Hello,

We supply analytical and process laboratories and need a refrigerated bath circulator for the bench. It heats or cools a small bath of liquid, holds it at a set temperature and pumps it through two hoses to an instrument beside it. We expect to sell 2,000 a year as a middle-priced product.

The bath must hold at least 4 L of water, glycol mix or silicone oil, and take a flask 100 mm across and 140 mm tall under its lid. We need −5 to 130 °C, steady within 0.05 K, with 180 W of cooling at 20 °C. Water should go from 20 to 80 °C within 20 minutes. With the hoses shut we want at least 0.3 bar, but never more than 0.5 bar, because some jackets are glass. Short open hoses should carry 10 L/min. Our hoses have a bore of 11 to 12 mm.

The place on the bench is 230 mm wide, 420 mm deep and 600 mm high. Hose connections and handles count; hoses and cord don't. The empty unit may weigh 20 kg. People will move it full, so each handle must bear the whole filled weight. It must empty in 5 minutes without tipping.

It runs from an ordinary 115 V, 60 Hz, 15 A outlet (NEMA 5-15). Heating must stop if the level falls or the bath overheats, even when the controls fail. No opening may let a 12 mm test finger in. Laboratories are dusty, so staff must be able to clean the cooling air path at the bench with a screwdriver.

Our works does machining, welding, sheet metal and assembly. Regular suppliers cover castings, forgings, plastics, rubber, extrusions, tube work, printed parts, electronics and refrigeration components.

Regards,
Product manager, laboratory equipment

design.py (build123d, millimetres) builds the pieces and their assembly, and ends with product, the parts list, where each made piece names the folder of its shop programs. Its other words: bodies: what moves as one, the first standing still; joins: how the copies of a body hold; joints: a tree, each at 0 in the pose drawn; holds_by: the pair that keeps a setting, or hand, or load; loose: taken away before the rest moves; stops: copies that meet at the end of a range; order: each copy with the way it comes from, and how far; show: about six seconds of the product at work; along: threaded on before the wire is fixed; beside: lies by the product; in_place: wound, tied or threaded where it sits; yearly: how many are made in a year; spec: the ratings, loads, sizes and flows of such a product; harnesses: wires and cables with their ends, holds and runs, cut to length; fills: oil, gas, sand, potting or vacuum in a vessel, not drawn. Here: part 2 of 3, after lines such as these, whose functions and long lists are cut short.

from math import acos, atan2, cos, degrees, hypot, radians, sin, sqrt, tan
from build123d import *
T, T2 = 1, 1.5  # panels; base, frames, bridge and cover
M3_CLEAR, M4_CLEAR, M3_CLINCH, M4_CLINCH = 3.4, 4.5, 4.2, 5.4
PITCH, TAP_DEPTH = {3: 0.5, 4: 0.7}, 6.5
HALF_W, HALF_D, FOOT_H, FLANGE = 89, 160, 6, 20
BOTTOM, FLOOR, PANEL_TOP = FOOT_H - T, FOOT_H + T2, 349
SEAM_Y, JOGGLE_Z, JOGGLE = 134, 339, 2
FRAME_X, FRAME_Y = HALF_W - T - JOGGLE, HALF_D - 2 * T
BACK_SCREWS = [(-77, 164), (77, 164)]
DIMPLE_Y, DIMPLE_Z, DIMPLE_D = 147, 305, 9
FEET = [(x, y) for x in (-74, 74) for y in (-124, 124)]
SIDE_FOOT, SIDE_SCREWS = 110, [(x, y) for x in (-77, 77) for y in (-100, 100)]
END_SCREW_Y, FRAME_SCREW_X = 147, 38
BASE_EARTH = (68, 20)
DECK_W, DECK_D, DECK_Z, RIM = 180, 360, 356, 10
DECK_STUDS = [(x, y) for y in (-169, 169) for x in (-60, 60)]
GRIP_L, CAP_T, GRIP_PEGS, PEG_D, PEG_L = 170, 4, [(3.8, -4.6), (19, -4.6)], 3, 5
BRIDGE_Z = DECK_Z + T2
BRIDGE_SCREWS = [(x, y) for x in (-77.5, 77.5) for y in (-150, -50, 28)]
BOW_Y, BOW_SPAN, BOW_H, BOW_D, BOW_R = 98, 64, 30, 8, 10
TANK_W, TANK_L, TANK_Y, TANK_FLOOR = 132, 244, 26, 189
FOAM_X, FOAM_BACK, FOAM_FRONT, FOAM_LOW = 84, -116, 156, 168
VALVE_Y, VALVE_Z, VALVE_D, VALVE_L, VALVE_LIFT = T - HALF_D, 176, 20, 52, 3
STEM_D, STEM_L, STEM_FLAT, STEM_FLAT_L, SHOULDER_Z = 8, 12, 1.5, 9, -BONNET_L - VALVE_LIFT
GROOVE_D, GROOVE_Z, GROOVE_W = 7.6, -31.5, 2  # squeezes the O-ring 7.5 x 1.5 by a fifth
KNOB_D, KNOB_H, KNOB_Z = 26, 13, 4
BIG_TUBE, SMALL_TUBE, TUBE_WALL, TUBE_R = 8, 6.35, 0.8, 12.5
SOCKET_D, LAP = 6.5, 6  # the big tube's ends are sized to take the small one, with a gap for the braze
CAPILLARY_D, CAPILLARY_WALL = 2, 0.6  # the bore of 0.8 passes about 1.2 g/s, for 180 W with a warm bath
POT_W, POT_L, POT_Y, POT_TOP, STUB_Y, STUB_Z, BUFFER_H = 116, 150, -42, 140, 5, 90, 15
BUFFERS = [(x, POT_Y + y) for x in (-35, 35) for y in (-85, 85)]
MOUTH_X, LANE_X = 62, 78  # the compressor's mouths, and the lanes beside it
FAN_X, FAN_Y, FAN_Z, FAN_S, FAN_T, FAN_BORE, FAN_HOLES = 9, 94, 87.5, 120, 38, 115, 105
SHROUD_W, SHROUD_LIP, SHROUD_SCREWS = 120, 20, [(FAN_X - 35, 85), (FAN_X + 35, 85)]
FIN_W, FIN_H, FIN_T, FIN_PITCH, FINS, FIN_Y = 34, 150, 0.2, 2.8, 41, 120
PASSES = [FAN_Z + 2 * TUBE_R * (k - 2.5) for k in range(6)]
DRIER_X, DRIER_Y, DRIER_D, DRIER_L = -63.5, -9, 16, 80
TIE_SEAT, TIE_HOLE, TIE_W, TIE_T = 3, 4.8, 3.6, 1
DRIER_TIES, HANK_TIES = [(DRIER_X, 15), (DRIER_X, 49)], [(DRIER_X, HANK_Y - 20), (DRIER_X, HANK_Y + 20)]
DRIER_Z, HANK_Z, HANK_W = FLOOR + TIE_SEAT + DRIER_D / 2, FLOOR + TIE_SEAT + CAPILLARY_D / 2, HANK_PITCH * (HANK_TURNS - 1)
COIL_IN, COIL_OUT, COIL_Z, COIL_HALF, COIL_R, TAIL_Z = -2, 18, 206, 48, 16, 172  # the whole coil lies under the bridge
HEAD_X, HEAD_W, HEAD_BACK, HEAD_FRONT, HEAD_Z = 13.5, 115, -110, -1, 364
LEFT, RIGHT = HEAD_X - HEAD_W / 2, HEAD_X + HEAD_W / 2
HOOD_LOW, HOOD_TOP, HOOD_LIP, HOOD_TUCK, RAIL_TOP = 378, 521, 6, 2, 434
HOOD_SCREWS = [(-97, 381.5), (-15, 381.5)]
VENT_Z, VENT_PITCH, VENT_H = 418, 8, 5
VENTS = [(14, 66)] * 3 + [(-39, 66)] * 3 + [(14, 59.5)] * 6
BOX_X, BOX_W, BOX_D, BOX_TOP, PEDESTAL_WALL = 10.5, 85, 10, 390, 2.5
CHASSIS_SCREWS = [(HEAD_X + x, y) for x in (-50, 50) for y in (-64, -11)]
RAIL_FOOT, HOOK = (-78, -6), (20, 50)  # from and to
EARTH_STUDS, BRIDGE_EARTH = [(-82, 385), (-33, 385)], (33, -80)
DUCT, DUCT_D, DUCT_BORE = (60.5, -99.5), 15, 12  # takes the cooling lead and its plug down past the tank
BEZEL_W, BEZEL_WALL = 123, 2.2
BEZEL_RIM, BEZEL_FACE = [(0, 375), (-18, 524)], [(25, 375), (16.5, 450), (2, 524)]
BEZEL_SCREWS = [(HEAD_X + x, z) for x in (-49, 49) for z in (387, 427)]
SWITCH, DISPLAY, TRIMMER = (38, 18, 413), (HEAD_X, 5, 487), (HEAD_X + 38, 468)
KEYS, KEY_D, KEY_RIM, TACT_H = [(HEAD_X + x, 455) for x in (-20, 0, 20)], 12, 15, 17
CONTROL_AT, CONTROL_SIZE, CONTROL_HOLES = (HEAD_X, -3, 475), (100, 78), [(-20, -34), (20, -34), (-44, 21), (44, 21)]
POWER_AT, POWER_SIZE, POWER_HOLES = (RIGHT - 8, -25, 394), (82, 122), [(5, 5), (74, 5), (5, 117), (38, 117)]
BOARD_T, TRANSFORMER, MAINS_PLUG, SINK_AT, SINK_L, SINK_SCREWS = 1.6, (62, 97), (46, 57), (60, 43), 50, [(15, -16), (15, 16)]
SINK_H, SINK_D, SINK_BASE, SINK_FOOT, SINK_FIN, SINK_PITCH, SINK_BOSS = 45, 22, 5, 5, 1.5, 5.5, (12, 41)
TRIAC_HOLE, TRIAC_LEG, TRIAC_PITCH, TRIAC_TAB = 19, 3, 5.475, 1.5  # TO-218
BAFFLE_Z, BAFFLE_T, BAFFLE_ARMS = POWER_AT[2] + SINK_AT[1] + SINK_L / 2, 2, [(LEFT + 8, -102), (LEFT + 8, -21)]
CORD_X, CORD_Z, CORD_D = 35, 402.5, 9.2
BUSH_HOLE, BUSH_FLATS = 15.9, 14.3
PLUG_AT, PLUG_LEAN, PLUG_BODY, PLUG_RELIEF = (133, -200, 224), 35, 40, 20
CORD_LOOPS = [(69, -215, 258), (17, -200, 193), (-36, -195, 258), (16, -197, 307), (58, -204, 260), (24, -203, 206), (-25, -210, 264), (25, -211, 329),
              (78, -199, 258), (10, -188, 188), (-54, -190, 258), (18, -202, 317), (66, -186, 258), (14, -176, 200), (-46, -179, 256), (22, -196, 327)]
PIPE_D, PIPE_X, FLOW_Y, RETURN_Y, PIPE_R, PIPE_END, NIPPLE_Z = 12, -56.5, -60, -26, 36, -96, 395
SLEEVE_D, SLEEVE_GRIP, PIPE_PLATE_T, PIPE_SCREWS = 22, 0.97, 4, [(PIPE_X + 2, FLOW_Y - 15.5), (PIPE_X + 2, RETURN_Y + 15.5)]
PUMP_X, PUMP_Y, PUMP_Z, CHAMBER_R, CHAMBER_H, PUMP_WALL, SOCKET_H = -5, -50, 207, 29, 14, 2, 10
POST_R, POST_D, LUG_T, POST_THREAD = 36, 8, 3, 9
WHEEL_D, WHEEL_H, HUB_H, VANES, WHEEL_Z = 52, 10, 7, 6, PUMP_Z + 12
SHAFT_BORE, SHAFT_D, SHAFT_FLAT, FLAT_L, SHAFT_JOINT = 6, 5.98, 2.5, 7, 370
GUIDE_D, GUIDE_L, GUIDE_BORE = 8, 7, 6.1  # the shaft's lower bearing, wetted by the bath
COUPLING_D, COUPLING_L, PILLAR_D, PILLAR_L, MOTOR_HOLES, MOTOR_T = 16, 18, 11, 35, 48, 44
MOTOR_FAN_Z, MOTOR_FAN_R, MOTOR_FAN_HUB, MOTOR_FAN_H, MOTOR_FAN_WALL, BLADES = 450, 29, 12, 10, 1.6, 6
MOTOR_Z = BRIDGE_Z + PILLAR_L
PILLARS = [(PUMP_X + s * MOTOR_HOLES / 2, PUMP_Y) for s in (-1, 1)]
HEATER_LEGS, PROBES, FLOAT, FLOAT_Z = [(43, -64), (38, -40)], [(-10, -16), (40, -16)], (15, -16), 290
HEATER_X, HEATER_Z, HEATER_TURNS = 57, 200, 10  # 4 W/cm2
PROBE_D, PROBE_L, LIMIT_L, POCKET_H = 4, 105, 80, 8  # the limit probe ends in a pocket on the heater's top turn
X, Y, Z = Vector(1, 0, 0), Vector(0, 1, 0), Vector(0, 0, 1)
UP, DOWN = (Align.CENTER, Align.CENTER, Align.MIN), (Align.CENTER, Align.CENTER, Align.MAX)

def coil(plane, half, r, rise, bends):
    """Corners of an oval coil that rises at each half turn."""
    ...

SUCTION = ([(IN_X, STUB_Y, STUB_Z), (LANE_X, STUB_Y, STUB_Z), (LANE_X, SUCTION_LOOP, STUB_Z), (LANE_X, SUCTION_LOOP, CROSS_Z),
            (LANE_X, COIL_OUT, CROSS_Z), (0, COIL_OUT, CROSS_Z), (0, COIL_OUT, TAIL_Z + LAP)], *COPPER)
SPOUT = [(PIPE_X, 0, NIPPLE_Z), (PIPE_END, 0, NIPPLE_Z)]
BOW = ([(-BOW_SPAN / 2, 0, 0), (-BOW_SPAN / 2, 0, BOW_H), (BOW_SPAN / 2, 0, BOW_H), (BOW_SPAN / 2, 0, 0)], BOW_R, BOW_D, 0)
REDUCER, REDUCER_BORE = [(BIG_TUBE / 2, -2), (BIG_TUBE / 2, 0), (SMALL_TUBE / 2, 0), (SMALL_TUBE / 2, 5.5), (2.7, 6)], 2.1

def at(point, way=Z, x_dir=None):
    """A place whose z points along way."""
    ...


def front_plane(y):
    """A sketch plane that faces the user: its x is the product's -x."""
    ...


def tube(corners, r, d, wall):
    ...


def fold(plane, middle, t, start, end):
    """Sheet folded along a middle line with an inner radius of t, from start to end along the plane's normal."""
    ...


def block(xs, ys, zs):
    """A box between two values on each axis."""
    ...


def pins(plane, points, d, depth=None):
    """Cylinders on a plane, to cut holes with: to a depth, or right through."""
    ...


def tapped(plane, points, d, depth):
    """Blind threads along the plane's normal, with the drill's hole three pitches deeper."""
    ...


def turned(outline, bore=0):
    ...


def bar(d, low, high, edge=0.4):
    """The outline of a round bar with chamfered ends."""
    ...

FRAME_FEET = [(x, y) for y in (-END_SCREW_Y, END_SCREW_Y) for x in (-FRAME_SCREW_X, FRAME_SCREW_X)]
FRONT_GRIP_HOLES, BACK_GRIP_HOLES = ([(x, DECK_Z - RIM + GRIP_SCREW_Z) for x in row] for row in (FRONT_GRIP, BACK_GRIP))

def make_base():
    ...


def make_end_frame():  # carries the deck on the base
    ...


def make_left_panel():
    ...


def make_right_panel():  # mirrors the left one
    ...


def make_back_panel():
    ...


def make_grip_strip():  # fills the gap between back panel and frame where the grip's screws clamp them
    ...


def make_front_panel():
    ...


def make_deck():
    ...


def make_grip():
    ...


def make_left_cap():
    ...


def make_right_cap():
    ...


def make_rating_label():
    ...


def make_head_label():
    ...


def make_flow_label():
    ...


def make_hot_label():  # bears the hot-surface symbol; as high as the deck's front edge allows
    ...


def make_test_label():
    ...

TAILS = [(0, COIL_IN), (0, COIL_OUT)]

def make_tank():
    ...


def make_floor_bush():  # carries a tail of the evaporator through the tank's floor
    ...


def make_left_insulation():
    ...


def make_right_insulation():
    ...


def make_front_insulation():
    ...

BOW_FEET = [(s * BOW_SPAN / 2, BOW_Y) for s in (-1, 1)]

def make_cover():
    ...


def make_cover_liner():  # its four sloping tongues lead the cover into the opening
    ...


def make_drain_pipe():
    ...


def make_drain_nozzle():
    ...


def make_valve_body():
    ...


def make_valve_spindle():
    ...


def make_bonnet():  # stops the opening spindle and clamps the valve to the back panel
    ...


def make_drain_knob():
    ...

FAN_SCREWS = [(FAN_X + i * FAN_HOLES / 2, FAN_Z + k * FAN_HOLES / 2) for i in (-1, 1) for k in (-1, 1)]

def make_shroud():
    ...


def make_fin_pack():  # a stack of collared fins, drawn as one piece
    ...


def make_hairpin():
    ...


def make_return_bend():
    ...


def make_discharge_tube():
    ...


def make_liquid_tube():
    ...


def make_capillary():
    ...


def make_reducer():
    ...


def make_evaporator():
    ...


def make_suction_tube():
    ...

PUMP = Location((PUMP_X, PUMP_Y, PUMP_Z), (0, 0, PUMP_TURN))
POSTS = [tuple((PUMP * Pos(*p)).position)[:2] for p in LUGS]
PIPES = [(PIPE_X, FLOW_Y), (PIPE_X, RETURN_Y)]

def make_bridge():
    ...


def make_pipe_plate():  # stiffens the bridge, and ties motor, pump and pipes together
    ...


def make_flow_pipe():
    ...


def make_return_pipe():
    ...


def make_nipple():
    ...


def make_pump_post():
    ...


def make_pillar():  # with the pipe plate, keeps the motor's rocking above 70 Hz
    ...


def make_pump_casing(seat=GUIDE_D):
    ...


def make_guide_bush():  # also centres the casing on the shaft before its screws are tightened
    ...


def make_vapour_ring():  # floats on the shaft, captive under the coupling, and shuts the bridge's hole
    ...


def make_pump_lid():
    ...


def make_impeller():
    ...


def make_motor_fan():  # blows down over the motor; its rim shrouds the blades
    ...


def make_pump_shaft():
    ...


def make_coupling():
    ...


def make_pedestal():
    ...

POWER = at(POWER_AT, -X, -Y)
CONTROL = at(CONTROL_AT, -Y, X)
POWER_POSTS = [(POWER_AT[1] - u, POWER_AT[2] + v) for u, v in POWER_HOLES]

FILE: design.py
def side_rail(side):
    """A side of the head, with a foot and a flange for the bezel."""
    x, low, nose = HEAD_X + side * (HEAD_W - T) / 2, HEAD_Z + T / 2, HEAD_FRONT - T / 2
    with BuildPart() as rail:
        add(block((x - T / 2, x + T / 2), (HEAD_BACK + 2 * T, HEAD_FRONT - 2 * T), (HEAD_Z, RAIL_TOP)))
        add(fold(Plane.XY, [(x, nose - 10), (x, nose), (x - 14 * side, nose)], T, HOOD_LOW + 1, RAIL_TOP))
        add(block((x - T, x + T), (RAIL_FOOT[0] - T, RAIL_FOOT[1] + T), (HEAD_Z, HEAD_Z + 3)), mode=Mode.SUBTRACT)  # bend reliefs
        add(fold(Plane.XZ, [(x, HEAD_Z + 5), (x, low), (x - 13 * side, low)], T, -RAIL_FOOT[1], -RAIL_FOOT[0]))
        add(pins(Plane.XY, CHASSIS_SCREWS, M3_CLEAR), mode=Mode.SUBTRACT)
        add(pins(Plane.XY, PILLARS, PILLAR_D + 2), mode=Mode.SUBTRACT)
        add(pins(Plane.XZ, BEZEL_SCREWS, M3_CLINCH), mode=Mode.SUBTRACT)
        add(pins(Plane.YZ, HOOD_SCREWS, M3_CLINCH), mode=Mode.SUBTRACT)
    return rail.part


def make_rail():  # apart from the chassis, whose U would be too deep for the brake
    x, top = LEFT + T / 2, BAFFLE_Z - T / 2
    with BuildPart() as rail:
        add(side_rail(-1))
        for _, y in BAFFLE_ARMS:
            add(fold(Plane.XZ, [(x, RAIL_TOP), (x, top), (x + 13, top)], T, -y - 6, 6 - y))
        add(pins(Plane.XY.offset(RAIL_TOP), BAFFLE_ARMS, M3_CLINCH, 40), mode=Mode.SUBTRACT)
    return rail.part


BAFFLE_SCREWS = BAFFLE_ARMS + [(POWER_AT[0] - BOARD_T - SINK_BOSS[1], POWER_AT[1] - SINK_AT[0] - SINK_BOSS[0])]


def make_baffle():  # parts the upper vents (in) from the lower (out), guards the fan and spreads the sink's heat
    x, y = BAFFLE_SCREWS[-1]
    with BuildPart() as baffle:
        add(block((LEFT + T, POWER_AT[0] - 6), (HEAD_BACK + 2 * T, CONTROL_AT[1] - 5), (0, BAFFLE_T)))
        add(block((x + 6, RIGHT), (HEAD_BACK, y + 6), (0, BAFFLE_T)), mode=Mode.SUBTRACT)  # draws room air up between the sink's fins
        fillet(baffle.edges().filter_by(Axis.Z), 2)
        with BuildSketch(), Locations((PUMP_X, PUMP_Y)):
            for r in (MOTOR_FAN_R - 2, MOTOR_FAN_R - 10.5):
                Circle(r)
                Circle(r - 6.5, mode=Mode.SUBTRACT)
            with PolarLocations(0, 2, angular_range=180):
                Rectangle(2 * MOTOR_FAN_R, 2.5, mode=Mode.SUBTRACT)
        extrude(amount=BAFFLE_T, mode=Mode.SUBTRACT)
        add(pins(Plane.XY, BAFFLE_SCREWS, M3_CLEAR), mode=Mode.SUBTRACT)
    return baffle.part


def make_chassis():
    x, y, top = RIGHT - T / 2, HEAD_BACK + T / 2, HOOD_TOP - 2 * T
    with BuildPart() as chassis:
        add(fold(Plane.XY, [(LEFT + T, y), (x, y), (x, y + 10)], T, HEAD_Z, top))
        add(side_rail(1))
        add(block((RIGHT - T, RIGHT), (y + 10, POWER_AT[1] + 2), (RAIL_TOP, top)))  # carries the power board
        with BuildSketch(Plane.XZ.offset(-HEAD_BACK)):
            for k, (x0, x1) in enumerate(VENTS):
                with Locations(((x0 + x1) / 2, VENT_Z + VENT_PITCH * k)):
                    SlotOverall(x1 - x0, VENT_H)
            for x0, x1, z0, z1 in ((62.5, 66.5, 465, 516), (63, 66.5, 387, 399), (BOX_X, 63, HEAD_Z, 380), (BOX_X - BOX_W / 2 - 0.3, BOX_X + BOX_W / 2 + 0.3, HEAD_Z, BOX_TOP + 0.3)):
                with Locations((x0, z0)):
                    Rectangle(x1 - x0, z1 - z0, align=Align.MIN)
            with Locations((CORD_X, CORD_Z)):
                add(two_flats(BUSH_HOLE, BUSH_FLATS))  # the strain relief's standard hole
        extrude(amount=-T, mode=Mode.SUBTRACT)
        add(block((HOOK[0] - T, HOOK[1] + T), (y - T, y + T), (BOX_TOP, BOX_TOP + 3)), mode=Mode.SUBTRACT)  # bend reliefs
        over, behind = BOX_TOP + 0.3 + T / 2, HEAD_BACK + BOX_D + T / 2
        add(fold(Plane.YZ, [(y, over + 3), (y, over), (behind, over), (behind, over - 6)], T, *HOOK))  # hands the cord's pull to the pedestal
        add(pins(Plane.YZ, EARTH_STUDS, 4), mode=Mode.SUBTRACT)
        add(pins(Plane.YZ, POWER_POSTS, M3_CLINCH), mode=Mode.SUBTRACT)
    return chassis.part


def two_flats(d, across):
    with BuildSketch() as shape:
        Circle(d / 2)
        Rectangle(d, across, mode=Mode.INTERSECT)
    return shape.sketch


def rim_y(z):
    """Where the bezel's slanted rim lies at a height."""
    (y0, z0), (y1, z1) = BEZEL_RIM
    return y0 + (y1 - y0) * (z - z0) / (z1 - z0)


def make_hood():
    a, b, top, y, eave = LEFT - T / 2, RIGHT + T / 2, HOOD_TOP - T / 2, HEAD_BACK - T / 2, HOOD_TOP - 2 * T
    with BuildPart() as hood:
        add(fold(Plane.XZ, [(a, HOOD_LOW), (a, top), (b, top), (b, HOOD_LOW)], T, -5, -HEAD_BACK - T))
        for x, s in ((a, 1), (b, -1)):
            add(fold(Plane.XY, [(x, y + 10), (x, y), (x + s * (HOOD_LIP - T / 2), y)], T, HOOD_LOW, eave - T))
        with BuildSketch(Plane.YZ):
            Polygon((rim_y(HOOD_LOW) + HOOD_TUCK, HOOD_LOW), (10, HOOD_LOW), (10, HOOD_TOP), (rim_y(eave) + HOOD_TUCK, HOOD_TOP), (rim_y(eave) + HOOD_TUCK, eave), align=None)
        extrude(amount=HALF_W, both=True, mode=Mode.SUBTRACT)
        add(pins(Plane.YZ, HOOD_SCREWS, M3_CLEAR), mode=Mode.SUBTRACT)
    return hood.part


def bezel_form(wall):
    """The bezel's outside, or the room in it."""
    (_, low), (back, top) = BEZEL_RIM
    face = [(y - wall, z) for y, z in BEZEL_FACE]
    with BuildPart() as form:
        with BuildSketch(front_plane(back)), Locations((-HEAD_X, (low + top) / 2)):
            RectangleRounded(BEZEL_W - 2 * wall, top - low - 2 * wall, 3.5 - wall)
        extrude(amount=45, taper=1)
        with BuildSketch(Plane.YZ):
            with BuildLine():
                ThreePointArc(*face)
                Polyline(face[-1], *BEZEL_RIM[::-1], face[0])
            make_face()
        extrude(amount=HALF_W, both=True, mode=Mode.INTERSECT)
        if not wall:
            fillet(form.faces().filter_by(GeomType.CYLINDER).sort_by(SortBy.AREA)[-1].edges(), 2)
    return form.part


def bezel_wells(wall):
    """Flat seats sunk in the face for switch, window and screws (wall 0), or the plastic round them."""
    with BuildPart() as wells:
        for (x, y, z), w, h in ((SWITCH, 27, 33), (DISPLAY, 50, 25)):
            with BuildSketch(front_plane(y - wall)), Locations((-x, z)):
                RectangleRounded(w + 2 * wall, h + 2 * wall, 1 + wall)
            extrude(amount=30, taper=-1)
        with Locations(*[at((x, HEAD_FRONT + BEZEL_WALL - wall, z), Y) for x, z in BEZEL_SCREWS]):
            Cone(3.3 + wall, 3.8 + wall, 30, align=UP)
    return wells.part


def make_bezel():
    with BuildPart() as bezel:
        add(bezel_form(0))
        add(bezel_form(BEZEL_WALL), mode=Mode.SUBTRACT)
        add(bezel_wells(BEZEL_WALL))
        for u, v in CONTROL_HOLES:  # bosses for the control board
            with Locations(CONTROL * Pos(u, v)):
                Cone(3.2, 2.9, 25, align=DOWN)
                Cone(1, 1.2, 18.5 if v < 0 else 9, align=DOWN, mode=Mode.SUBTRACT)
        with BuildSketch(front_plane(rim_y(HOOD_TOP) + HOOD_TUCK + 0.6)), Locations((-HEAD_X, HOOD_TOP - 0.5)), GridLocations(45, 0, 3, 1):
            Rectangle(1.2, 5)  # ribs that bear on the hood's edge under a push
        extrude(amount=20, taper=-0.6)
        with BuildSketch(front_plane(CONTROL_AT[1] + 4)), Locations((-HEAD_X, BAFFLE_Z + 3)):
            Rectangle(BEZEL_W, 1.2)  # carries the baffle on in front of the board
        extrude(amount=20, taper=-0.6)
        with Locations(at((TRIMMER[0], CONTROL_AT[1] + 4, TRIMMER[1]), Y)):
            Cone(3.4, 3.6, 20, align=UP)
            Cone(2.2, 2, 20, align=UP, mode=Mode.SUBTRACT)  # guides a screwdriver to the temperature limit, which the display shows
        add(bezel_form(0) + block((LEFT, RIGHT), (HEAD_FRONT, 5), (HOOD_LOW, RAIL_TOP)), mode=Mode.INTERSECT)
        add(bezel_wells(0), mode=Mode.SUBTRACT)
        with BuildSketch(Plane.XZ.offset(-HEAD_FRONT)):
            with Locations(SWITCH[::2]):
                Rectangle(22, 28.5)  # the rocker switch's standard cut-out
            with Locations(DISPLAY[::2]):
                Rectangle(41, 18)
            with Locations(*KEYS):
                Circle(KEY_D / 2 + 0.4)
            with Locations(*BEZEL_SCREWS):
                Circle(M3_CLEAR / 2)
        extrude(amount=-30, mode=Mode.SUBTRACT)
    return bezel.part


def make_window():
    with BuildPart() as pane:
        with BuildSketch():
            RectangleRounded(49.5, 24.5, 1)
        extrude(amount=T2)
    return pane.part


def make_key_cap():
    with BuildPart() as cap:
        Cone(KEY_D / 2, KEY_D / 2 - 0.15, 8, align=UP)
        fillet(cap.edges().sort_by(Axis.Z)[-1], 1)
        Cylinder(KEY_RIM / 2, 1.2, align=UP)  # keeps it captive behind the bezel
        Cone(KEY_D / 2 - 1.3, KEY_D / 2 - 1.45, 6.5, align=UP, mode=Mode.SUBTRACT)
        Cone(2.75, 2.9, 6.5, align=UP)
        Hole(1.72, 4.5)
    return cap.part


def make_control_board():
    with BuildPart() as board:
        Box(*CONTROL_SIZE, BOARD_T, align=UP)
        add(pins(Plane.XY, CONTROL_HOLES, 3.2), mode=Mode.SUBTRACT)
    return board.part


def make_power_board():
    with BuildPart() as board:
        Box(*POWER_SIZE, BOARD_T, align=Align.MIN)
        add(pins(Plane.XY, POWER_HOLES + SINK_HOLES, 3.2), mode=Mode.SUBTRACT)
        with Locations(TRANSFORMER), GridLocations(25, 5, 2, 5):
            Hole(0.75)
        with Locations(Vector(SINK_AT) - X * TRIAC_LEG), GridLocations(0, TRIAC_PITCH, 1, 3):
            Hole(0.75)
        with Locations(Vector(MAINS_PLUG) - (2.85, 7.3)):
            Hole(1.5)  # the header's peg
    return board.part


SINK_HOLES = [(SINK_AT[0] + u, SINK_AT[1] + v) for u, v in SINK_SCREWS]


def sink_section():
    """The base is relieved over the triac's pads, and steps back to pass the motor."""
    step, deep = SINK_BOSS[0] - 3, SINK_H - 2 * SINK_PITCH
    with BuildSketch() as section:
        for x, z, w, h in ((0, 3, SINK_BASE, deep - 3), (3, 0, SINK_D - 3, SINK_FOOT), (step, deep, 6, SINK_H - deep)):
            with Locations((x, z)):
                Rectangle(w, h, align=Align.MIN)
        for k in range(7):
            with Locations((SINK_D, SINK_H - SINK_PITCH * k)):
                Rectangle(SINK_D - step * (k < 2), SINK_FIN, align=Align.MAX)
    return section.sketch


def make_heat_sink():
    with BuildPart() as sink:
        with BuildSketch(Plane.XZ):
            add(sink_section())
        extrude(amount=SINK_L / 2, both=True)
        add(pins(Plane.XY, SINK_SCREWS, 3, SINK_FOOT), mode=Mode.SUBTRACT)
        add(pins(Plane.YZ, [(0, TRIAC_HOLE)], 3, SINK_BASE), mode=Mode.SUBTRACT)
        add(tapped(Plane.XZ.offset(-SINK_L / 2), [SINK_BOSS], 3, TAP_DEPTH), mode=Mode.SUBTRACT)
    return sink.part


# ---- Bought units

def make_screw(d, length):  # pan head with a cross recess
    head, high = {2.9: (5.5, 2.4), 3: (5.6, 2.4), 4: (8, 3.1)}[d]
    with BuildPart() as screw:
        Cylinder(head / 2, high, align=UP)
        fillet(screw.edges().sort_by(Axis.Z)[-1], high / 2)
        with Locations((0, 0, high), Location((0, 0, high), 90)):
            Box(d, d / 5, high, mode=Mode.SUBTRACT)
        Cylinder(d / 2, length, align=DOWN)
    return screw.part


def make_cap_screw(d, length):
    head, socket = {3: (5.5, 2.5), 4: (7, 3)}[d]
    with BuildPart() as screw:
        add(turned([(d / 2, -length), (d / 2, 0), (head / 2, 0), (head / 2, d)]))
        with BuildSketch(Plane.XY.offset(d)):
            RegularPolygon(socket / 2, 6, major_radius=False)
        extrude(amount=-d / 2, mode=Mode.SUBTRACT)
    return screw.part


def make_nut(d, flats, high):
    with BuildPart() as nut:
        with BuildSketch():
            RegularPolygon(flats / 2, 6, major_radius=False)
            Circle(d / 2, mode=Mode.SUBTRACT)
        extrude(amount=high)
    return nut.part


def make_clinch_nut(d, shank, body, high):
    return turned([(shank / 2, -0.9), (shank / 2, 0), (body / 2, 0), (body / 2, high)], d)


def make_round(d, length, bore=0):  # studs, set screws, washers and standoffs, without sockets or teeth
    return turned([(d / 2, min(0, length)), (d / 2, max(0, length))], bore)


def make_bow_handle():
    with BuildPart() as bow:
        add(tube(*BOW))
        add(pins(Plane.XY, [(x, 0) for x, _ in BOW_FEET], 4, TAP_DEPTH), mode=Mode.SUBTRACT)
    return bow.part


def make_closing_cap():  # is pushed over the flow nipple when no hoses are fitted
    with BuildPart() as cap:
        Cylinder(8, 21, align=UP)
        fillet(cap.edges().sort_by(Axis.Z)[-1], 3)
        Cylinder(5.5, 18, align=UP, mode=Mode.SUBTRACT)
    return cap.part


def make_tie_mount():  # its arrowhead snaps into the base
    with BuildPart() as mount:
        Box(5, 10, TIE_SEAT, align=UP)
        add(turned([(1.5, -T2 - 3), (TIE_HOLE / 2 + 0.3, -T2 - 0.1), (TIE_HOLE / 2 - 0.1, -T2 - 0.1), (TIE_HOLE / 2 - 0.1, 0)]))
        Box(1.4, 10, T2 + 3, align=DOWN, mode=Mode.SUBTRACT)
        with Locations((0, 0, TIE_SEAT - TIE_T)):
            Box(5, TIE_W + 0.4, TIE_T + 0.2, align=DOWN, mode=Mode.SUBTRACT)
    return mount.part


def make_cable_tie(w, h):  # round a bundle w x h and its mount's bridge, without its head
    with BuildPart() as tie:
        with BuildSketch(Plane.XZ), Locations((0, TIE_SEAT + (h - TIE_T) / 2)):
            for t, mode in ((TIE_T, Mode.ADD), (0, Mode.SUBTRACT)):
                RectangleRounded(w + 2 * t, h + TIE_T + 2 * t, h / 3 + t, mode=mode)
        extrude(amount=TIE_W / 2, both=True)
    return tie.part


def make_foot():
    with BuildPart() as foot:
        Cone(8.5, 10, FOOT_H, align=DOWN)
        with Locations(at((0, 0, -FOOT_H), -Z)):
            CounterBoreHole(2.15, 4.4, FOOT_H - 2.2)
    return foot.part


def make_buffer():
    with BuildPart() as buffer:
        Cylinder(9, BUFFER_H, align=UP)
        Cylinder(2, BUFFER_H + 8, align=UP)
        Hole(2, 7.5)
    return buffer.part


def make_o_ring(bore, cord):
    with BuildPart() as ring:
        Torus((bore + cord) / 2, cord / 2)
    return ring.part


TERMINAL_X, TERMINAL_Z, TERMINAL_L = 68, 62, 40  # the compressor's terminal box


def make_compressor():
    low = FLOOR + BUFFER_H
    with BuildPart() as pot:
        with BuildSketch(Plane((0, POT_Y, low + 1))):
            SlotOverall(POT_L, POT_W, rotation=90)
        extrude(amount=POT_TOP - low - 1)
        fillet(pot.edges().group_by(Axis.Z)[-1], 42)
        fillet(pot.edges().group_by(Axis.Z)[0], 28)
        with BuildSketch(Plane((0, POT_Y, 80))):
            SlotOverall(POT_L + 3, POT_W + 3, rotation=90)  # welded seam
        extrude(amount=4)
        with BuildSketch(Plane((0, POT_Y, low))):
            RectangleRounded(90, 188, 9)
        extrude(amount=2.5)
        add(pins(Plane.XY, BUFFERS, M4_CLEAR), mode=Mode.SUBTRACT)
        with Locations((TERMINAL_X - 2, POT_Y, TERMINAL_Z)):
            Box(22, TERMINAL_L, 34)  # starter and overload protector
        add(pins(Plane.YZ.offset(-MOUTH_X), [(STUB_Y, STUB_Z)], BIG_TUBE, 2 * MOUTH_X))
        for s in (-1, 1):
            add(pins(Plane.YZ.offset(s * MOUTH_X), [(STUB_Y, STUB_Z)], SOCKET_D, -s * 14), mode=Mode.SUBTRACT)
        add(pins(Plane.XZ.offset(-POT_Y), [(-22, STUB_Z)], SMALL_TUBE, 92))  # charging tube, pinched shut
    return pot.part


def make_drier():
    with BuildPart() as drier:
        add(turned([(2, 0), (2, LAP), (DRIER_D / 2, 18), (DRIER_D / 2, DRIER_L - 16), (4, DRIER_L - LAP), (4, DRIER_L)], REDUCER_BORE))
        with Locations((0, 0, DRIER_L)):
            Hole(SOCKET_D / 2, DRIER_L - 18)
    return drier.part


def make_fan_frame():
    with BuildPart() as frame:
        with BuildSketch(Plane.XY, Plane.XY.offset(FAN_T - 5)):
            RectangleRounded(FAN_S, FAN_S, 6)
            with GridLocations(FAN_HOLES, FAN_HOLES, 2, 2):
                Circle(2.15, mode=Mode.SUBTRACT)
        extrude(amount=5)
        Cylinder(FAN_S / 2 - 0.2, FAN_T, align=UP)
        Hole(FAN_BORE / 2)
        with BuildSketch():
            Circle(32)
            with PolarLocations(44.5, 3):
                Rectangle(28, 5)
        extrude(amount=5)
    return frame.part


def make_fan_rotor():
    with BuildPart() as rotor, Locations((0, 0, 21.4)):
        Cylinder(32, 32)
        with PolarLocations(40, 5):
            Box(25, 42, 1.5, rotation=(40, 0, 0))
    return rotor.part


WINDING_W = 34


def make_motor():  # shaded-pole, frame 61, stack 40; its feet lie on z = 0
    with BuildPart() as motor:
        add(block((-30.5, 30.5), (-42, 22), (2, MOTOR_T - 2)))
        fillet(motor.edges().filter_by(Axis.Z), 4)
        with Locations((0, -35.5, MOTOR_T / 2)):
            Box(WINDING_W, 27, MOTOR_T + 18)
        with Locations((0, 0, MOTOR_T / 2)):
            Box(59, 13, MOTOR_T)  # bearing brackets
            Box(36, 13, MOTOR_T + 14)
            Cylinder(8, MOTOR_T + 24)
            Cylinder(15, MOTOR_T + 4, mode=Mode.SUBTRACT)
        Hole(SHAFT_BORE / 2 + 0.02)
        with GridLocations(MOTOR_HOLES, 0, 2, 1):
            Hole(2.15)
    return motor.part


def make_motor_rotor():
    low, top = SHAFT_JOINT - MOTOR_Z, MOTOR_FAN_Z + HUB_H - MOTOR_Z
    with BuildPart() as rotor:
        add(turned([(SHAFT_D / 2, low), (SHAFT_D / 2, top)]))
        Cylinder(14.7, MOTOR_T, align=UP)
        for span in ((low, low + FLAT_L), (top - HUB_H, top)):
            add(block((-3, 3), (SHAFT_FLAT, 3), span), mode=Mode.SUBTRACT)
        with Locations((0, 0, top)):
            Hole(1.5, 7)
    return rotor.part


GLAND_L = 10


def gland(d):
    """A collar under the bridge and a thread that passes up through it."""
    return turned([(d / 2 + 2.5, -3), (d / 2 + 2.5, 0), (d / 2, 0), (d / 2, GLAND_L)])


def make_heater():
    (xa, ya), (xb, yb), low = *HEATER_LEGS, HEATER_Z - DECK_Z
    turns = coil(Plane((HEATER_X, PUMP_Y, low), Y, Z), 28, 12, 4.25, 2 * HEATER_TURNS)
    with BuildPart() as heater:
        add(tube([(xa, ya, -1), (xa, ya, low), *turns, (HEATER_X, yb, turns[-1].Z), (xb, yb, turns[-1].Z + 24), (xb, yb, -1)], 10, 6.5, 0))
        with Locations(*HEATER_LEGS):
            add(gland(10))
            Cylinder(3.5, GLAND_L + 4, align=UP)
            Box(6.3, 0.8, GLAND_L + 12, align=UP)
        with Locations((*PROBES[1], POCKET_H / 2 - LIMIT_L)):
            Cylinder(PROBE_D / 2 + 0.5, POCKET_H)
            Box(PROBE_D, 5, 5, align=(Align.CENTER, Align.MAX, Align.CENTER))  # brazed to the sheath
            Cylinder(PROBE_D / 2 + 0.05, POCKET_H, mode=Mode.SUBTRACT)
    return heater.part


def make_probe(length):
    with BuildPart() as probe:
        add(gland(8))
        Cylinder(PROBE_D / 2, length, align=DOWN)
    return probe.part


def make_float_stem():
    with BuildPart() as stem:
        add(gland(8))
        Cylinder(4, DECK_Z - FLOAT_Z, align=DOWN)
        with Locations((0, 0, FLOAT_Z - DECK_Z), (0, 0, FLOAT_Z - DECK_Z + 32)):
            Cylinder(6, 2, align=DOWN)  # stops
    return stem.part


def make_float():
    return turned(bar(24, 0, 24, 4), 8.6)


def make_sleeve():
    return tube([(PIPE_X, 0, BRIDGE_Z), SPOUT[0], (PIPE_END - 2, 0, NIPPLE_Z)], PIPE_R, SLEEVE_D, (SLEEVE_D - SLEEVE_GRIP * PIPE_D) / 2)


def make_suction_sleeve():
    return tube([(MOUTH_X + 1, STUB_Y, STUB_Z), *SUCTION[0][1:-1], (0, COIL_OUT, FOAM_LOW)], TUBE_R, SLEEVE_GRIP * SMALL_TUBE + 8, 4)


def make_transformer():
    with BuildPart() as transformer:
        Box(37, 44, 34, align=UP)
        fillet(transformer.edges().filter_by(Axis.Z), 2)
    return transformer.part


def make_triac():  # TO-218, with its back on x = 0
    with BuildPart() as triac:
        add(block((-TRIAC_TAB, 0), (-7.6, 7.6), (3, TRIAC_HOLE + 4.5)))
        add(block((-4.5, 0), (-7.6, 7.6), (3, TRIAC_HOLE - 3.8)))
        with Locations((-TRIAC_LEG, 0)), GridLocations(0, TRIAC_PITCH, 1, 3):
            Box(0.6, 1.2, 6, align=UP)
        add(pins(Plane.YZ, [(0, TRIAC_HOLE)], 4.1), mode=Mode.SUBTRACT)
    return triac.part


def make_display():  # stands on its row of pins
    with BuildPart() as lcd:
        add(block((-22.5, 22.5), (-13, 11), (2, 4.8)))
        with Locations((0, -13)), GridLocations(2.54, 0, 12, 1):
            Box(0.6, 0.6, 3.5, align=UP)
    return lcd.part


def make_key_switch():
    with BuildPart() as body:
        Box(6, 6, 3.5, align=UP)
        with Locations((0, 0, 3.5)):
            Hole(1.85, 1.3)
    return body.part


def make_key_plunger():
    return turned(bar(3.5, 2.45, TACT_H, 0.15))


SWITCH_POLES = 11  # apart


def make_mains_switch():
    with BuildPart() as housing:
        Box(31, 25, 2.2, align=UP)
        Box(28.2, 21.7, 17, align=DOWN)
        with BuildSketch(Plane.XZ):
            Polygon((14, -BEZEL_WALL), (14, -11), (14.8, -BEZEL_WALL - 0.4), align=None)  # snaps
            mirror(about=Plane.YZ)
        extrude(amount=5, both=True)
        with Locations((0, 0, -5.6)):
            Box(26.2, 20.3, 10, align=UP, mode=Mode.SUBTRACT)
        with Locations((0, 0, -17), (10, 0, -17)), GridLocations(0, SWITCH_POLES, 1, 2):
            Box(0.8, 6.3, 9, align=DOWN)
    return housing.part


def make_rocker():
    with BuildPart() as rocker:
        with BuildSketch(Plane.XZ):
            Polygon((-12, -2.6), (12.6, 0.8), (12, 6), (0, 2.5), (-12.8, 2.5), align=None)
        extrude(amount=10.1, both=True)
    return rocker.part


def make_strain_relief():
    with BuildPart() as bush:
        Cylinder(BUSH_HOLE / 2 - 0.1, T + 0.1, align=DOWN)
        with Locations((0, 0, -T - 0.1)):
            Cone(BUSH_HOLE / 2 - 0.9, BUSH_HOLE / 2 + 0.5, 9, align=DOWN)  # snaps behind the panel
        Box(30, BUSH_FLATS - 0.2, 30, mode=Mode.INTERSECT)
        extrude(two_flats(BUSH_HOLE + 3, BUSH_FLATS + 2.4), 6)
        fillet(bush.faces().sort_by(Axis.Z)[-1].edges(), 0.8)
        Hole(CORD_D / 2 - 0.02)
        add(block((-10, BUSH_HOLE / 2), (-0.15, 0.15), (-12, 6)), mode=Mode.SUBTRACT)  # the halves hinge at one side
    return bush.part


PLUG_WAY = Vector(-sin(radians(PLUG_LEAN)), 0, cos(radians(PLUG_LEAN)))
CORD_END = HEAD_BACK + 12


def cord_path():
    """Out of the head, over the deck's edge, four times round and on to the plug."""
    loops = [Vector(CORD_LOOPS[0])]
    for k, (a, b) in enumerate(zip(CORD_LOOPS, CORD_LOOPS[1:])):
        middle = (Vector(a) + Vector(b)) / 2
        corner = Vector(b[0], middle.Y, a[2]) if k % 2 else Vector(a[0], middle.Y, b[2])
        loops += [middle + (corner - middle) * (sqrt(2) - 1), Vector(b)]
    start, plug = (CORD_X, HEAD_BACK - 8, CORD_Z), Vector(PLUG_AT) + PLUG_WAY * (PLUG_BODY + PLUG_RELIEF)
    with BuildLine() as path:
        Line((CORD_X, CORD_END, CORD_Z), start)
        Spline(start, (35, -157, 389), (38, -197, 358), (49, -223, 315), *loops, (66, -192, 307), plug, tangents=(-Y, -PLUG_WAY), tangent_scalars=(1, 1))
    return path.wire()


def make_cord():
    with BuildPart() as cord:
        with BuildSketch(at((CORD_X, CORD_END, CORD_Z), -Y)):
            Circle(CORD_D / 2)
        sweep(path=cord_path())
    return cord.part


def make_plug():
    with BuildPart() as plug:
        for z, w, d in ((0, 24, 25), (16, 24, 26), (26, 17, 18), (PLUG_BODY, 15, 15)):
            with BuildSketch(Plane.XY.offset(z)):
                RectangleRounded(w, d, 6)
        loft(ruled=True)
        Cylinder(CORD_D / 2 + 0.6, PLUG_BODY + PLUG_RELIEF, align=UP)
        for k in range(1, 5):
            with Locations((0, 0, PLUG_BODY + k * PLUG_RELIEF / 4)):
                Cylinder(7.6 - 0.35 * k, 3.4, align=DOWN)
    return plug.part


def make_plug_pins():  # NEMA 5-15P: blades 12.7 apart, earth pin 4.75
    with BuildPart() as contacts:
        with Locations((-6.35, 5.2), (6.35, 5.2)):
            Box(1.5, 6.35, 17.5, align=DOWN)
        add(pins(Plane.YZ, [(5.2, -11.7)], 3.2), mode=Mode.SUBTRACT)
        with Locations((0, -6.7)):
            add(turned(bar(4.75, -20.6, 0, 0.8)))
    return contacts.part


def make_cord_tie():
    with BuildPart() as tie:
        add(tube([(15, 5, 3), (15, -22, 3), (-22, -9, 2), (-3, 25, 1), (7, 25, 1), (17, 1, 0), (19, 0, -16), (40, 0, -17)], 4, 1.2, 0))
    return tie.part


# ---- Places of the fasteners, by what they hold

def on_z(points, z, way=Z):
    return [at((x, y, z), way) for x, y in points]


def on_y(points, y, way):
    return [at((x, y, z), way) for x, z in points]


def on_x(points, x, way):
    return [at((x, y, z), way) for y, z in points]


def on_sides(points, middle, half, out=1):
    return on_x(points, middle - half, X * -out) + on_x(points, middle + half, X * out)


ENDS = [Rot(0, 0, 180), Location()]  # back, front
GRIPS = [end * Pos(0, HALF_D, DECK_Z - RIM) for end in ENDS]
VALVE = at((0, VALVE_Y, VALVE_Z), -Y, X)
SINK = POWER * Pos(*SINK_AT, BOARD_T)
FAN = at((FAN_X, FAN_Y - FAN_T, FAN_Z), Y, X)
WHEELS = [at((PUMP_X, PUMP_Y, WHEEL_Z), -Z, -X), at((PUMP_X, PUMP_Y, MOTOR_FAN_Z), Z, X)]
FRAME_NUTS = (on_z(FRAME_FEET[2:], FLOOR + T2), on_z([(0, END_SCREW_Y)], FLOOR + T2) + on_y(BACK_SCREWS, FRAME_Y - T2, -Y),
              on_sides([(DIMPLE_Y, DIMPLE_Z)], 0, FRAME_X - T2, -1))
RAIL_NUTS = on_sides(HOOD_SCREWS, HEAD_X, HEAD_W / 2 - T, -1) + on_y(BEZEL_SCREWS, HEAD_FRONT - T, -Y)
RING, LOCK_T = 0.8, {"M3": 0.4, "M4": 0.5}  # thickness of a ring terminal, and of the serrated washers
PLACES = {
    "Screw M4x8": {
        "feet": on_z(FEET, FOOT_H - 2.2, -Z), "buffers": on_z(BUFFERS, FOOT_H, -Z), "shroud": on_z(SHROUD_SCREWS, FOOT_H, -Z),
        "back frame": on_z(FRAME_FEET[:2], FOOT_H, -Z), "front frame": on_z(FRAME_FEET[2:], FOOT_H, -Z),
        "panels": on_z(SIDE_SCREWS + [(0, -END_SCREW_Y)], BOTTOM, -Z),
        "back": on_y(BACK_SCREWS, -HALF_D, -Y), "front": on_sides([(DIMPLE_Y, DIMPLE_Z)], 0, HALF_W - JOGGLE),
        "bridge": on_z(BRIDGE_SCREWS, BRIDGE_Z), "pipes": on_z(PIPE_SCREWS, BRIDGE_Z), "bow": on_z(BOW_FEET, DECK_Z - T, -Z)},
    "Screw M4x12": {"pump": on_z(POSTS, PUMP_Z - T2, -Z), "posts": on_z(POSTS, BRIDGE_Z), "pillars": on_z(PILLARS, DECK_Z - PIPE_PLATE_T, -Z)},
    "Screw M4x50": {"motor": on_z(PILLARS, MOTOR_Z + MOTOR_T)},
    "Screw M4x45": {"fan": on_y(FAN_SCREWS, FAN_Y - FAN_T, -Y)},
    "Screw M3x6": {
        "front grip": on_y(FRONT_GRIP_HOLES, HALF_D - T, -Y),
        "hood": on_sides(HOOD_SCREWS, HEAD_X, HEAD_W / 2 + T), "bezel": on_y(BEZEL_SCREWS, HEAD_FRONT + BEZEL_WALL, Y),
        "board": [POWER * Pos(u, v, BOARD_T) for u, v in POWER_HOLES], "sink": [POWER * p for p in on_z(SINK_HOLES, 0, -Z)],
        "triac": [SINK * at((-TRIAC_TAB, 0, TRIAC_HOLE), -X)], "knob": [VALVE * Pos(0, 0, STEM_L + 2)],
        "impeller": [WHEELS[0] * Pos(0, 0, HUB_H + 0.5)], "motor fan": [WHEELS[1] * Pos(0, 0, HUB_H + 0.5)]},
    "Screw M3x8": {"baffle": on_z(BAFFLE_SCREWS, BAFFLE_Z + BAFFLE_T)},
    "Screw M3x10": {"back grip": on_y(BACK_GRIP_HOLES, T2 - FRAME_Y, Y)},
    "Screw M3x12": {"chassis": on_z(CHASSIS_SCREWS, HEAD_Z + T)},
    "Tapping screw": {"board": [CONTROL * Pos(u, v, BOARD_T) for u, v in CONTROL_HOLES]},
    "Set screw": {"coupling": on_y([(PUMP_X, SHAFT_JOINT + s * COUPLING_L / 4) for s in (-1, 1)], PUMP_Y + SHAFT_FLAT + 5, Y)},  # their thread-locker is left out
    "Washer": {"impeller": [WHEELS[0] * Pos(0, 0, HUB_H)], "motor fan": [WHEELS[1] * Pos(0, 0, HUB_H)]},
    "Nut M4": {"back frame": on_z(DECK_STUDS[:2], DECK_Z - T - T2, -Z), "front frame": on_z(DECK_STUDS[2:], DECK_Z - T - T2, -Z),
               "compressor": on_z(BUFFERS, FLOOR + BUFFER_H + 2.5), "head earth": on_x(EARTH_STUDS, RIGHT - T - RING, -X),
               "base earth": on_z([BASE_EARTH], FLOOR + RING), "bridge earth": on_z([BRIDGE_EARTH], BRIDGE_Z + RING)},
    "Nut M8": {"sensors": on_z(PROBES + [FLOAT], BRIDGE_Z)},
    "Nut M10": {"heater": on_z(HEATER_LEGS, BRIDGE_Z)},
    # Pressed-in fasteners, by the sheet that they sit in
    "Clinch nut M4": {
        "Base-1": on_z(FEET + SIDE_SCREWS, FLOOR),
        "End frame-1": [ENDS[0] * p for p in FRAME_NUTS[0] + FRAME_NUTS[1]], "End frame-2": FRAME_NUTS[0] + FRAME_NUTS[2],
        "Shroud-1": on_z(SHROUD_SCREWS, FLOOR + T) + on_y(FAN_SCREWS, FAN_Y + T, Y)},
    "Hard clinch nut M4": {"Deck-1": on_z(BRIDGE_SCREWS, DECK_Z - T, -Z)},
    "Clinch nut M3": {"Bridge-1": on_z(CHASSIS_SCREWS, DECK_Z, -Z),
                      "Rail-1": [p for p in RAIL_NUTS if p.position.X < 0] + on_z(BAFFLE_ARMS, BAFFLE_Z - T, -Z),
                      "Chassis-1": [p for p in RAIL_NUTS if p.position.X > 0]},
    "Stud": {"Deck-1": on_z(DECK_STUDS, DECK_Z, -Z), "Chassis-1": on_x(EARTH_STUDS, RIGHT, -X), "Base-1": on_z([BASE_EARTH], FOOT_H),
             "Bridge-1": on_z([BRIDGE_EARTH], DECK_Z)},
    "Standoff": {"Chassis-1": on_x(POWER_POSTS, RIGHT, -X)},
}
PRESSED = {"Clinch nut M4": 1, "Hard clinch nut M4": 1, "Clinch nut M3": 1, "Stud": -1, "Standoff": -1}  # the side that each goes in from
LOCKED = ("buffers", "compressor", "fan", "shroud", "panels", "pillars", "posts", "pump", "motor", "impeller", "motor fan", "triac", "baffle", "back grip",
          "head earth", "base earth", "bridge earth")  # what shakes, turns or carries an earth
EARTH_STACK = ("Lock washer M4", "Nut M4")


def lock_washer(name, group):
    return "Lock washer " + name.split()[1][:2] if group in LOCKED and name.startswith(("Screw", "Nut")) else None


for name, groups in list(PLACES.items()):
    for key, places in groups.items():
        if washer := lock_washer(name, key):
            PLACES.setdefault(washer, {})[key] = places
            groups[key] = [place * Pos(0, 0, LOCK_T[washer[-2:]]) for place in places]


def placed(name, piece):
    return [place * piece for group in PLACES[name].values() for place in group]


if __name__ == "__main__":
    frame, grip, left_cap, right_cap, hairpin, bend = make_end_frame(), make_grip(), make_left_cap(), make_right_cap(), make_hairpin(), make_return_bend()
    nipple, sleeve, post, key_cap = make_nipple(), make_sleeve(), make_pump_post(), make_key_cap()
    assembly = Compound(children=[
        Location() * make_base(),  # Base-1
        *[end * frame for end in ENDS],  # End frame
        Location() * make_left_panel(),  # Left panel-1
        Location() * make_right_panel(),  # Right panel-1
        Location() * make_back_panel(),  # Back panel-1

        Location() * make_front_panel(),  # Front panel-1
        Location() * make_deck(),  # Deck-1
        *[place * grip for place in GRIPS],  # Grip
        at((0, -FRAME_Y, BACK_GRIP_HOLES[0][1]), -Y, X) * make_grip_strip(),  # Grip strip-1
        *[place * Pos(-GRIP_L / 2, 0) * left_cap for place in GRIPS],  # Left cap
        *[place * Pos(GRIP_L / 2, 0) * right_cap for place in GRIPS],  # Right cap
        at((53, -HALF_D, 247), -Y, X) * make_rating_label(),  # Rating label-1
        at((-14, HEAD_BACK, 476), -Y, X) * make_head_label(),  # Head label-1
        at((-HALF_W, -46, 309), -X, -Y) * make_flow_label(),  # Flow label-1
        at((CORD_X - 20, HEAD_BACK, CORD_Z), -Y, X) * make_test_label(),  # Test label-1
        *[Pos(0, y, z) * make_hot_label() for y, z in ((150, BRIDGE_Z), (173.5, DECK_Z))],  # Hot label
        *[place * make_foot() for place in on_z(FEET, FOOT_H)],  # Foot
        Location() * make_tank(),  # Tank-1
        *[place * make_floor_bush() for place in on_z(TAILS, TANK_FLOOR - T)],  # Floor bush
        Location() * make_left_insulation(),  # Left insulation-1
        Location() * make_right_insulation(),  # Right insulation-1
        Location() * make_front_insulation(),  # Front insulation-1
        Pos(0, 0, DECK_Z) * make_cover(),  # Cover-1
        Pos(0, 0, DECK_Z) * make_cover_liner(),  # Cover liner-1
        Pos(0, BOW_Y, BRIDGE_Z) * make_bow_handle(),  # Bow handle-1
        Location() * make_drain_pipe(),  # Drain pipe-1
        Location() * make_drain_nozzle(),  # Drain nozzle-1
        VALVE * make_valve_body(),  # Valve body-1
        VALVE * make_valve_spindle(),  # Valve spindle-1
        VALVE * Pos(0, 0, GROOVE_Z + GROOVE_W / 2) * make_o_ring(7.5, 1.5),  # O-ring-1
        VALVE * make_bonnet(),  # Bonnet-1
        VALVE * Pos(0, 0, KNOB_Z) * make_drain_knob(),  # Drain knob-1
        *[place * make_buffer() for place in on_z(BUFFERS, FLOOR)],  # Buffer
        Location() * make_compressor(),  # Compressor-1
        Location() * make_shroud(),  # Shroud-1
        at((FAN_X - FIN_PITCH * (FINS - 1) / 2, FIN_Y, FAN_Z), X, Y) * make_fin_pack(),  # Fin pack-1
        *[Pos(0, FIN_Y, z) * hairpin for z in PASSES[::2]],  # Hairpin
        *[Pos(0, FIN_Y, z) * bend for z in PASSES[1:-1:2]],  # Return bend
        FAN * make_fan_frame(),  # Fan frame-1
        FAN * make_fan_rotor(),  # Fan rotor-1
        Location() * make_discharge_tube(),  # Discharge tube-1
        Location() * make_liquid_tube(),  # Liquid tube-1
        at((DRIER_X, DRIER_Y, DRIER_Z), Y) * make_drier(),  # Drier-1
        Location() * make_capillary(),  # Capillary-1
        *[place * make_tie_mount() for place in on_z(DRIER_TIES + HANK_TIES, FLOOR)],  # Tie mount
        *[place * make_cable_tie(DRIER_D, DRIER_D) for place in on_z(DRIER_TIES, FLOOR)],  # Drier tie
        *[place * make_cable_tie(HANK_W + CAPILLARY_D, CAPILLARY_D) for place in on_z(HANK_TIES, FLOOR)],  # Capillary tie
        Pos(0, COIL_IN, TAIL_Z) * make_reducer(),  # Reducer-1
        Location() * make_evaporator(),  # Evaporator-1
        Location() * make_suction_tube(),  # Suction tube-1
        Location() * make_suction_sleeve(),  # Suction sleeve-1
        Pos(0, 0, DECK_Z) * make_bridge(),  # Bridge-1
        Pos(0, 0, DECK_Z) * make_pipe_plate(),  # Pipe plate-1
        Pos(0, FLOW_Y) * make_flow_pipe(),  # Flow pipe-1
        Pos(0, RETURN_Y) * make_return_pipe(),  # Return pipe-1
        *[at((PIPE_END, y, NIPPLE_Z), -X) * nipple for _, y in PIPES],  # Nipple
        *[Pos(0, y) * sleeve for _, y in PIPES],  # Sleeve
        Pos(60, HALF_D + 18) * make_closing_cap(),  # Closing cap-1
        *[place * post for place in on_z(POSTS, PUMP_Z + LUG_T)],  # Pump post
        PUMP * make_pump_casing(),  # Pump casing-1
        PUMP * Pos(0, 0, CHAMBER_H + GUIDE_L) * make_guide_bush(),  # Guide bush-1
        PUMP * make_pump_lid(),  # Pump lid-1
        WHEELS[0] * make_impeller(),  # Impeller-1
        WHEELS[1] * make_motor_fan(),  # Motor fan-1
        Pos(PUMP_X, PUMP_Y, WHEEL_Z - HUB_H) * make_pump_shaft(),  # Pump shaft-1
        Pos(PUMP_X, PUMP_Y, SHAFT_JOINT) * make_coupling(),  # Coupling-1
        Pos(PUMP_X, PUMP_Y, BRIDGE_Z) * make_vapour_ring(),  # Vapour ring-1
        *[place * make_pillar() for place in on_z(PILLARS, BRIDGE_Z)],  # Pillar
        Pos(PUMP_X, PUMP_Y, MOTOR_Z) * make_motor(),  # Pump motor-1
        Pos(PUMP_X, PUMP_Y, MOTOR_Z) * make_motor_rotor(),  # Motor rotor-1
        Pos(0, 0, DECK_Z) * make_heater(),  # Heater-1
        Pos(*PROBES[0], DECK_Z) * make_probe(PROBE_L),  # Probe-1
        Pos(*PROBES[1], DECK_Z) * make_probe(LIMIT_L),  # Limit probe-1
        Pos(*FLOAT, DECK_Z) * make_float_stem(),  # Float switch-1
        Pos(*FLOAT, FLOAT_Z) * make_float(),  # Float-1
        Location() * make_pedestal(),  # Pedestal-1
        Pos(*DUCT, DECK_Z + T2 / 2) * make_o_ring(DUCT_D, 2),  # Duct seal-1
        Location() * make_chassis(),  # Chassis-1
        Location() * make_rail(),  # Rail-1
        Pos(0, 0, BAFFLE_Z) * make_baffle(),  # Baffle-1
        Location() * make_hood(),  # Hood-1
        Location() * make_bezel(),  # Bezel-1
        at(DISPLAY, Y, -X) * make_window(),  # Window-1
        CONTROL * make_control_board(),  # Control board-1
        at((DISPLAY[0], CONTROL_AT[1], DISPLAY[2]), Y, -X) * make_display(),  # Display-1
        *[place * make_key_switch() for place in on_y(KEYS, CONTROL_AT[1], Y)],  # Key switch
        *[place * make_key_plunger() for place in on_y(KEYS, CONTROL_AT[1], Y)],  # Key plunger
        *[place * key_cap for place in on_y(KEYS, CONTROL_AT[1] + TACT_H - 4.5, Y)],  # Key cap
        at(SWITCH, Y, Z) * make_mains_switch(),  # Mains switch-1
        at(SWITCH, Y, Z) * make_rocker(),  # Rocker-1
        POWER * make_power_board(),  # Power board-1
        POWER * Pos(*TRANSFORMER, BOARD_T) * make_transformer(),  # Transformer-1
        SINK * make_heat_sink(),  # Heat sink-1
        SINK * make_triac(),  # Triac-1
        at((CORD_X, HEAD_BACK, CORD_Z), -Y, X) * make_strain_relief(),  # Strain relief-1
        Location() * make_cord(),  # Mains cord-1
        at(PLUG_AT, PLUG_WAY, -Y) * make_plug(),  # Plug-1
        at(PLUG_AT, PLUG_WAY, -Y) * make_plug_pins(),  # Plug pins-1
        at((50, -205, 308), X - Z, X + Z) * make_cord_tie(),  # Cord tie-1
        *placed("Screw M4x8", make_screw(4, 8)),  # Screw M4x8
        *placed("Screw M4x12", make_screw(4, 12)),  # Screw M4x12
        *placed("Screw M4x50", make_cap_screw(4, 50)),  # Screw M4x50
        *placed("Screw M4x45", make_screw(4, 45)),  # Screw M4x45
        *placed("Screw M3x6", make_screw(3, 6)),  # Screw M3x6
        *placed("Screw M3x8", make_screw(3, 8)),  # Screw M3x8
        *placed("Screw M3x10", make_cap_screw(3, 10)),  # Screw M3x10
        *placed("Screw M3x12", make_screw(3, 12)),  # Screw M3x12
        *placed("Tapping screw", make_screw(2.9, 9.5)),  # Tapping screw
        *placed("Set screw", make_round(4, -5)),  # Set screw
        *placed("Washer", make_round(7, 0.5, 3.2)),  # Washer
        *placed("Lock washer M3", make_round(6, LOCK_T["M3"], 3.2)),  # Lock washer M3
        *placed("Lock washer M4", make_round(8, LOCK_T["M4"], 4.3)),  # Lock washer M4
        *placed("Nut M4", make_nut(4, 7, 3.2)),  # Nut M4
        *placed("Nut M8", make_nut(8, 13, 4)),  # Nut M8
        *placed("Nut M10", make_nut(10, 16, 5)),  # Nut M10
        *placed("Clinch nut M4", make_clinch_nut(4, M4_CLINCH, 7.9, 2)),  # Clinch nut M4
        *placed("Hard clinch nut M4", make_clinch_nut(4, M4_CLINCH, 7.9, 2)),  # Hard clinch nut M4
        *placed("Clinch nut M3", make_clinch_nut(3, M3_CLINCH, 6.3, 1.5)),  # Clinch nut M3
        *placed("Stud", make_round(4, 8)),  # Stud
        *placed("Standoff", make_round(M3_CLINCH, 8, 3)),  # Standoff
    ])


# ---- The product

def made(material, finish, *names):
    return {name: {"folder": name.lower().replace(" ", "_"), "material": material, "finish": finish} for name in names}


def bought(what, material, finish, grams, **more):
    return {"bought": what, "material": material, "finish": finish, "grams": grams, **more}


def thread(male, d, pitch, low, high, x=0, y=0):
    return {"male": male, "d": d, "pitch": pitch, "from": [x, y, low], "to": [x, y, high]}


def each(name, count):
    return [f"{name}-{k + 1}" for k in range(count)]


def copies(name, group):
    groups = [g for g, places in PLACES[name].items() for _ in places]
    return [copy for copy, g in zip(each(name, len(groups)), groups) if g == group]


def put(names, *moves):
    """A step of assembly; the moves lead from the piece's place outward."""
    return {"put": [names] if isinstance(names, str) else names, **({"path": [list(m) for m in moves]} if moves else {})}


def fit(name, group, travel=12):
    """Steps that bring a group of fasteners in along their axes, after their lock washers."""
    ways = {}
    for copy, place in zip(copies(name, group), PLACES[name][group]):
        ways.setdefault(tuple(round(c) for c in Plane(place).z_dir), []).append(copy)
    washer = lock_washer(name, group)
    return (fit(washer, group, travel) if washer else []) + [put(names, Vector(way) * travel) for way, names in ways.items()]


def pressed(sheet):
    """A sheet, and the steps that press its fasteners in."""
    return [put(sheet), *[step for name, side in PRESSED.items() if sheet in PLACES[name] for step in fit(name, sheet, 3 if side > 0 else -10)]]


def group(name, steps, *moves):
    return [{"group": name, "steps": steps}, put("@" + name, *moves)]


def capped_grip(k, way):
    across = Z.cross(way)
    return group(f"grip {k}", [put(f"Grip-{k}"), put(f"Left cap-{k}", across * 10), put(f"Right cap-{k}", across * -10)], way * 30)


def terminal(copy, by, point, out, **more):
    return {"on": copy, "by": by, "at": point, "out": out, **more}


def header(board, ref, **more):
    return {"board": f"{board} board-1", "ref": ref, **more}
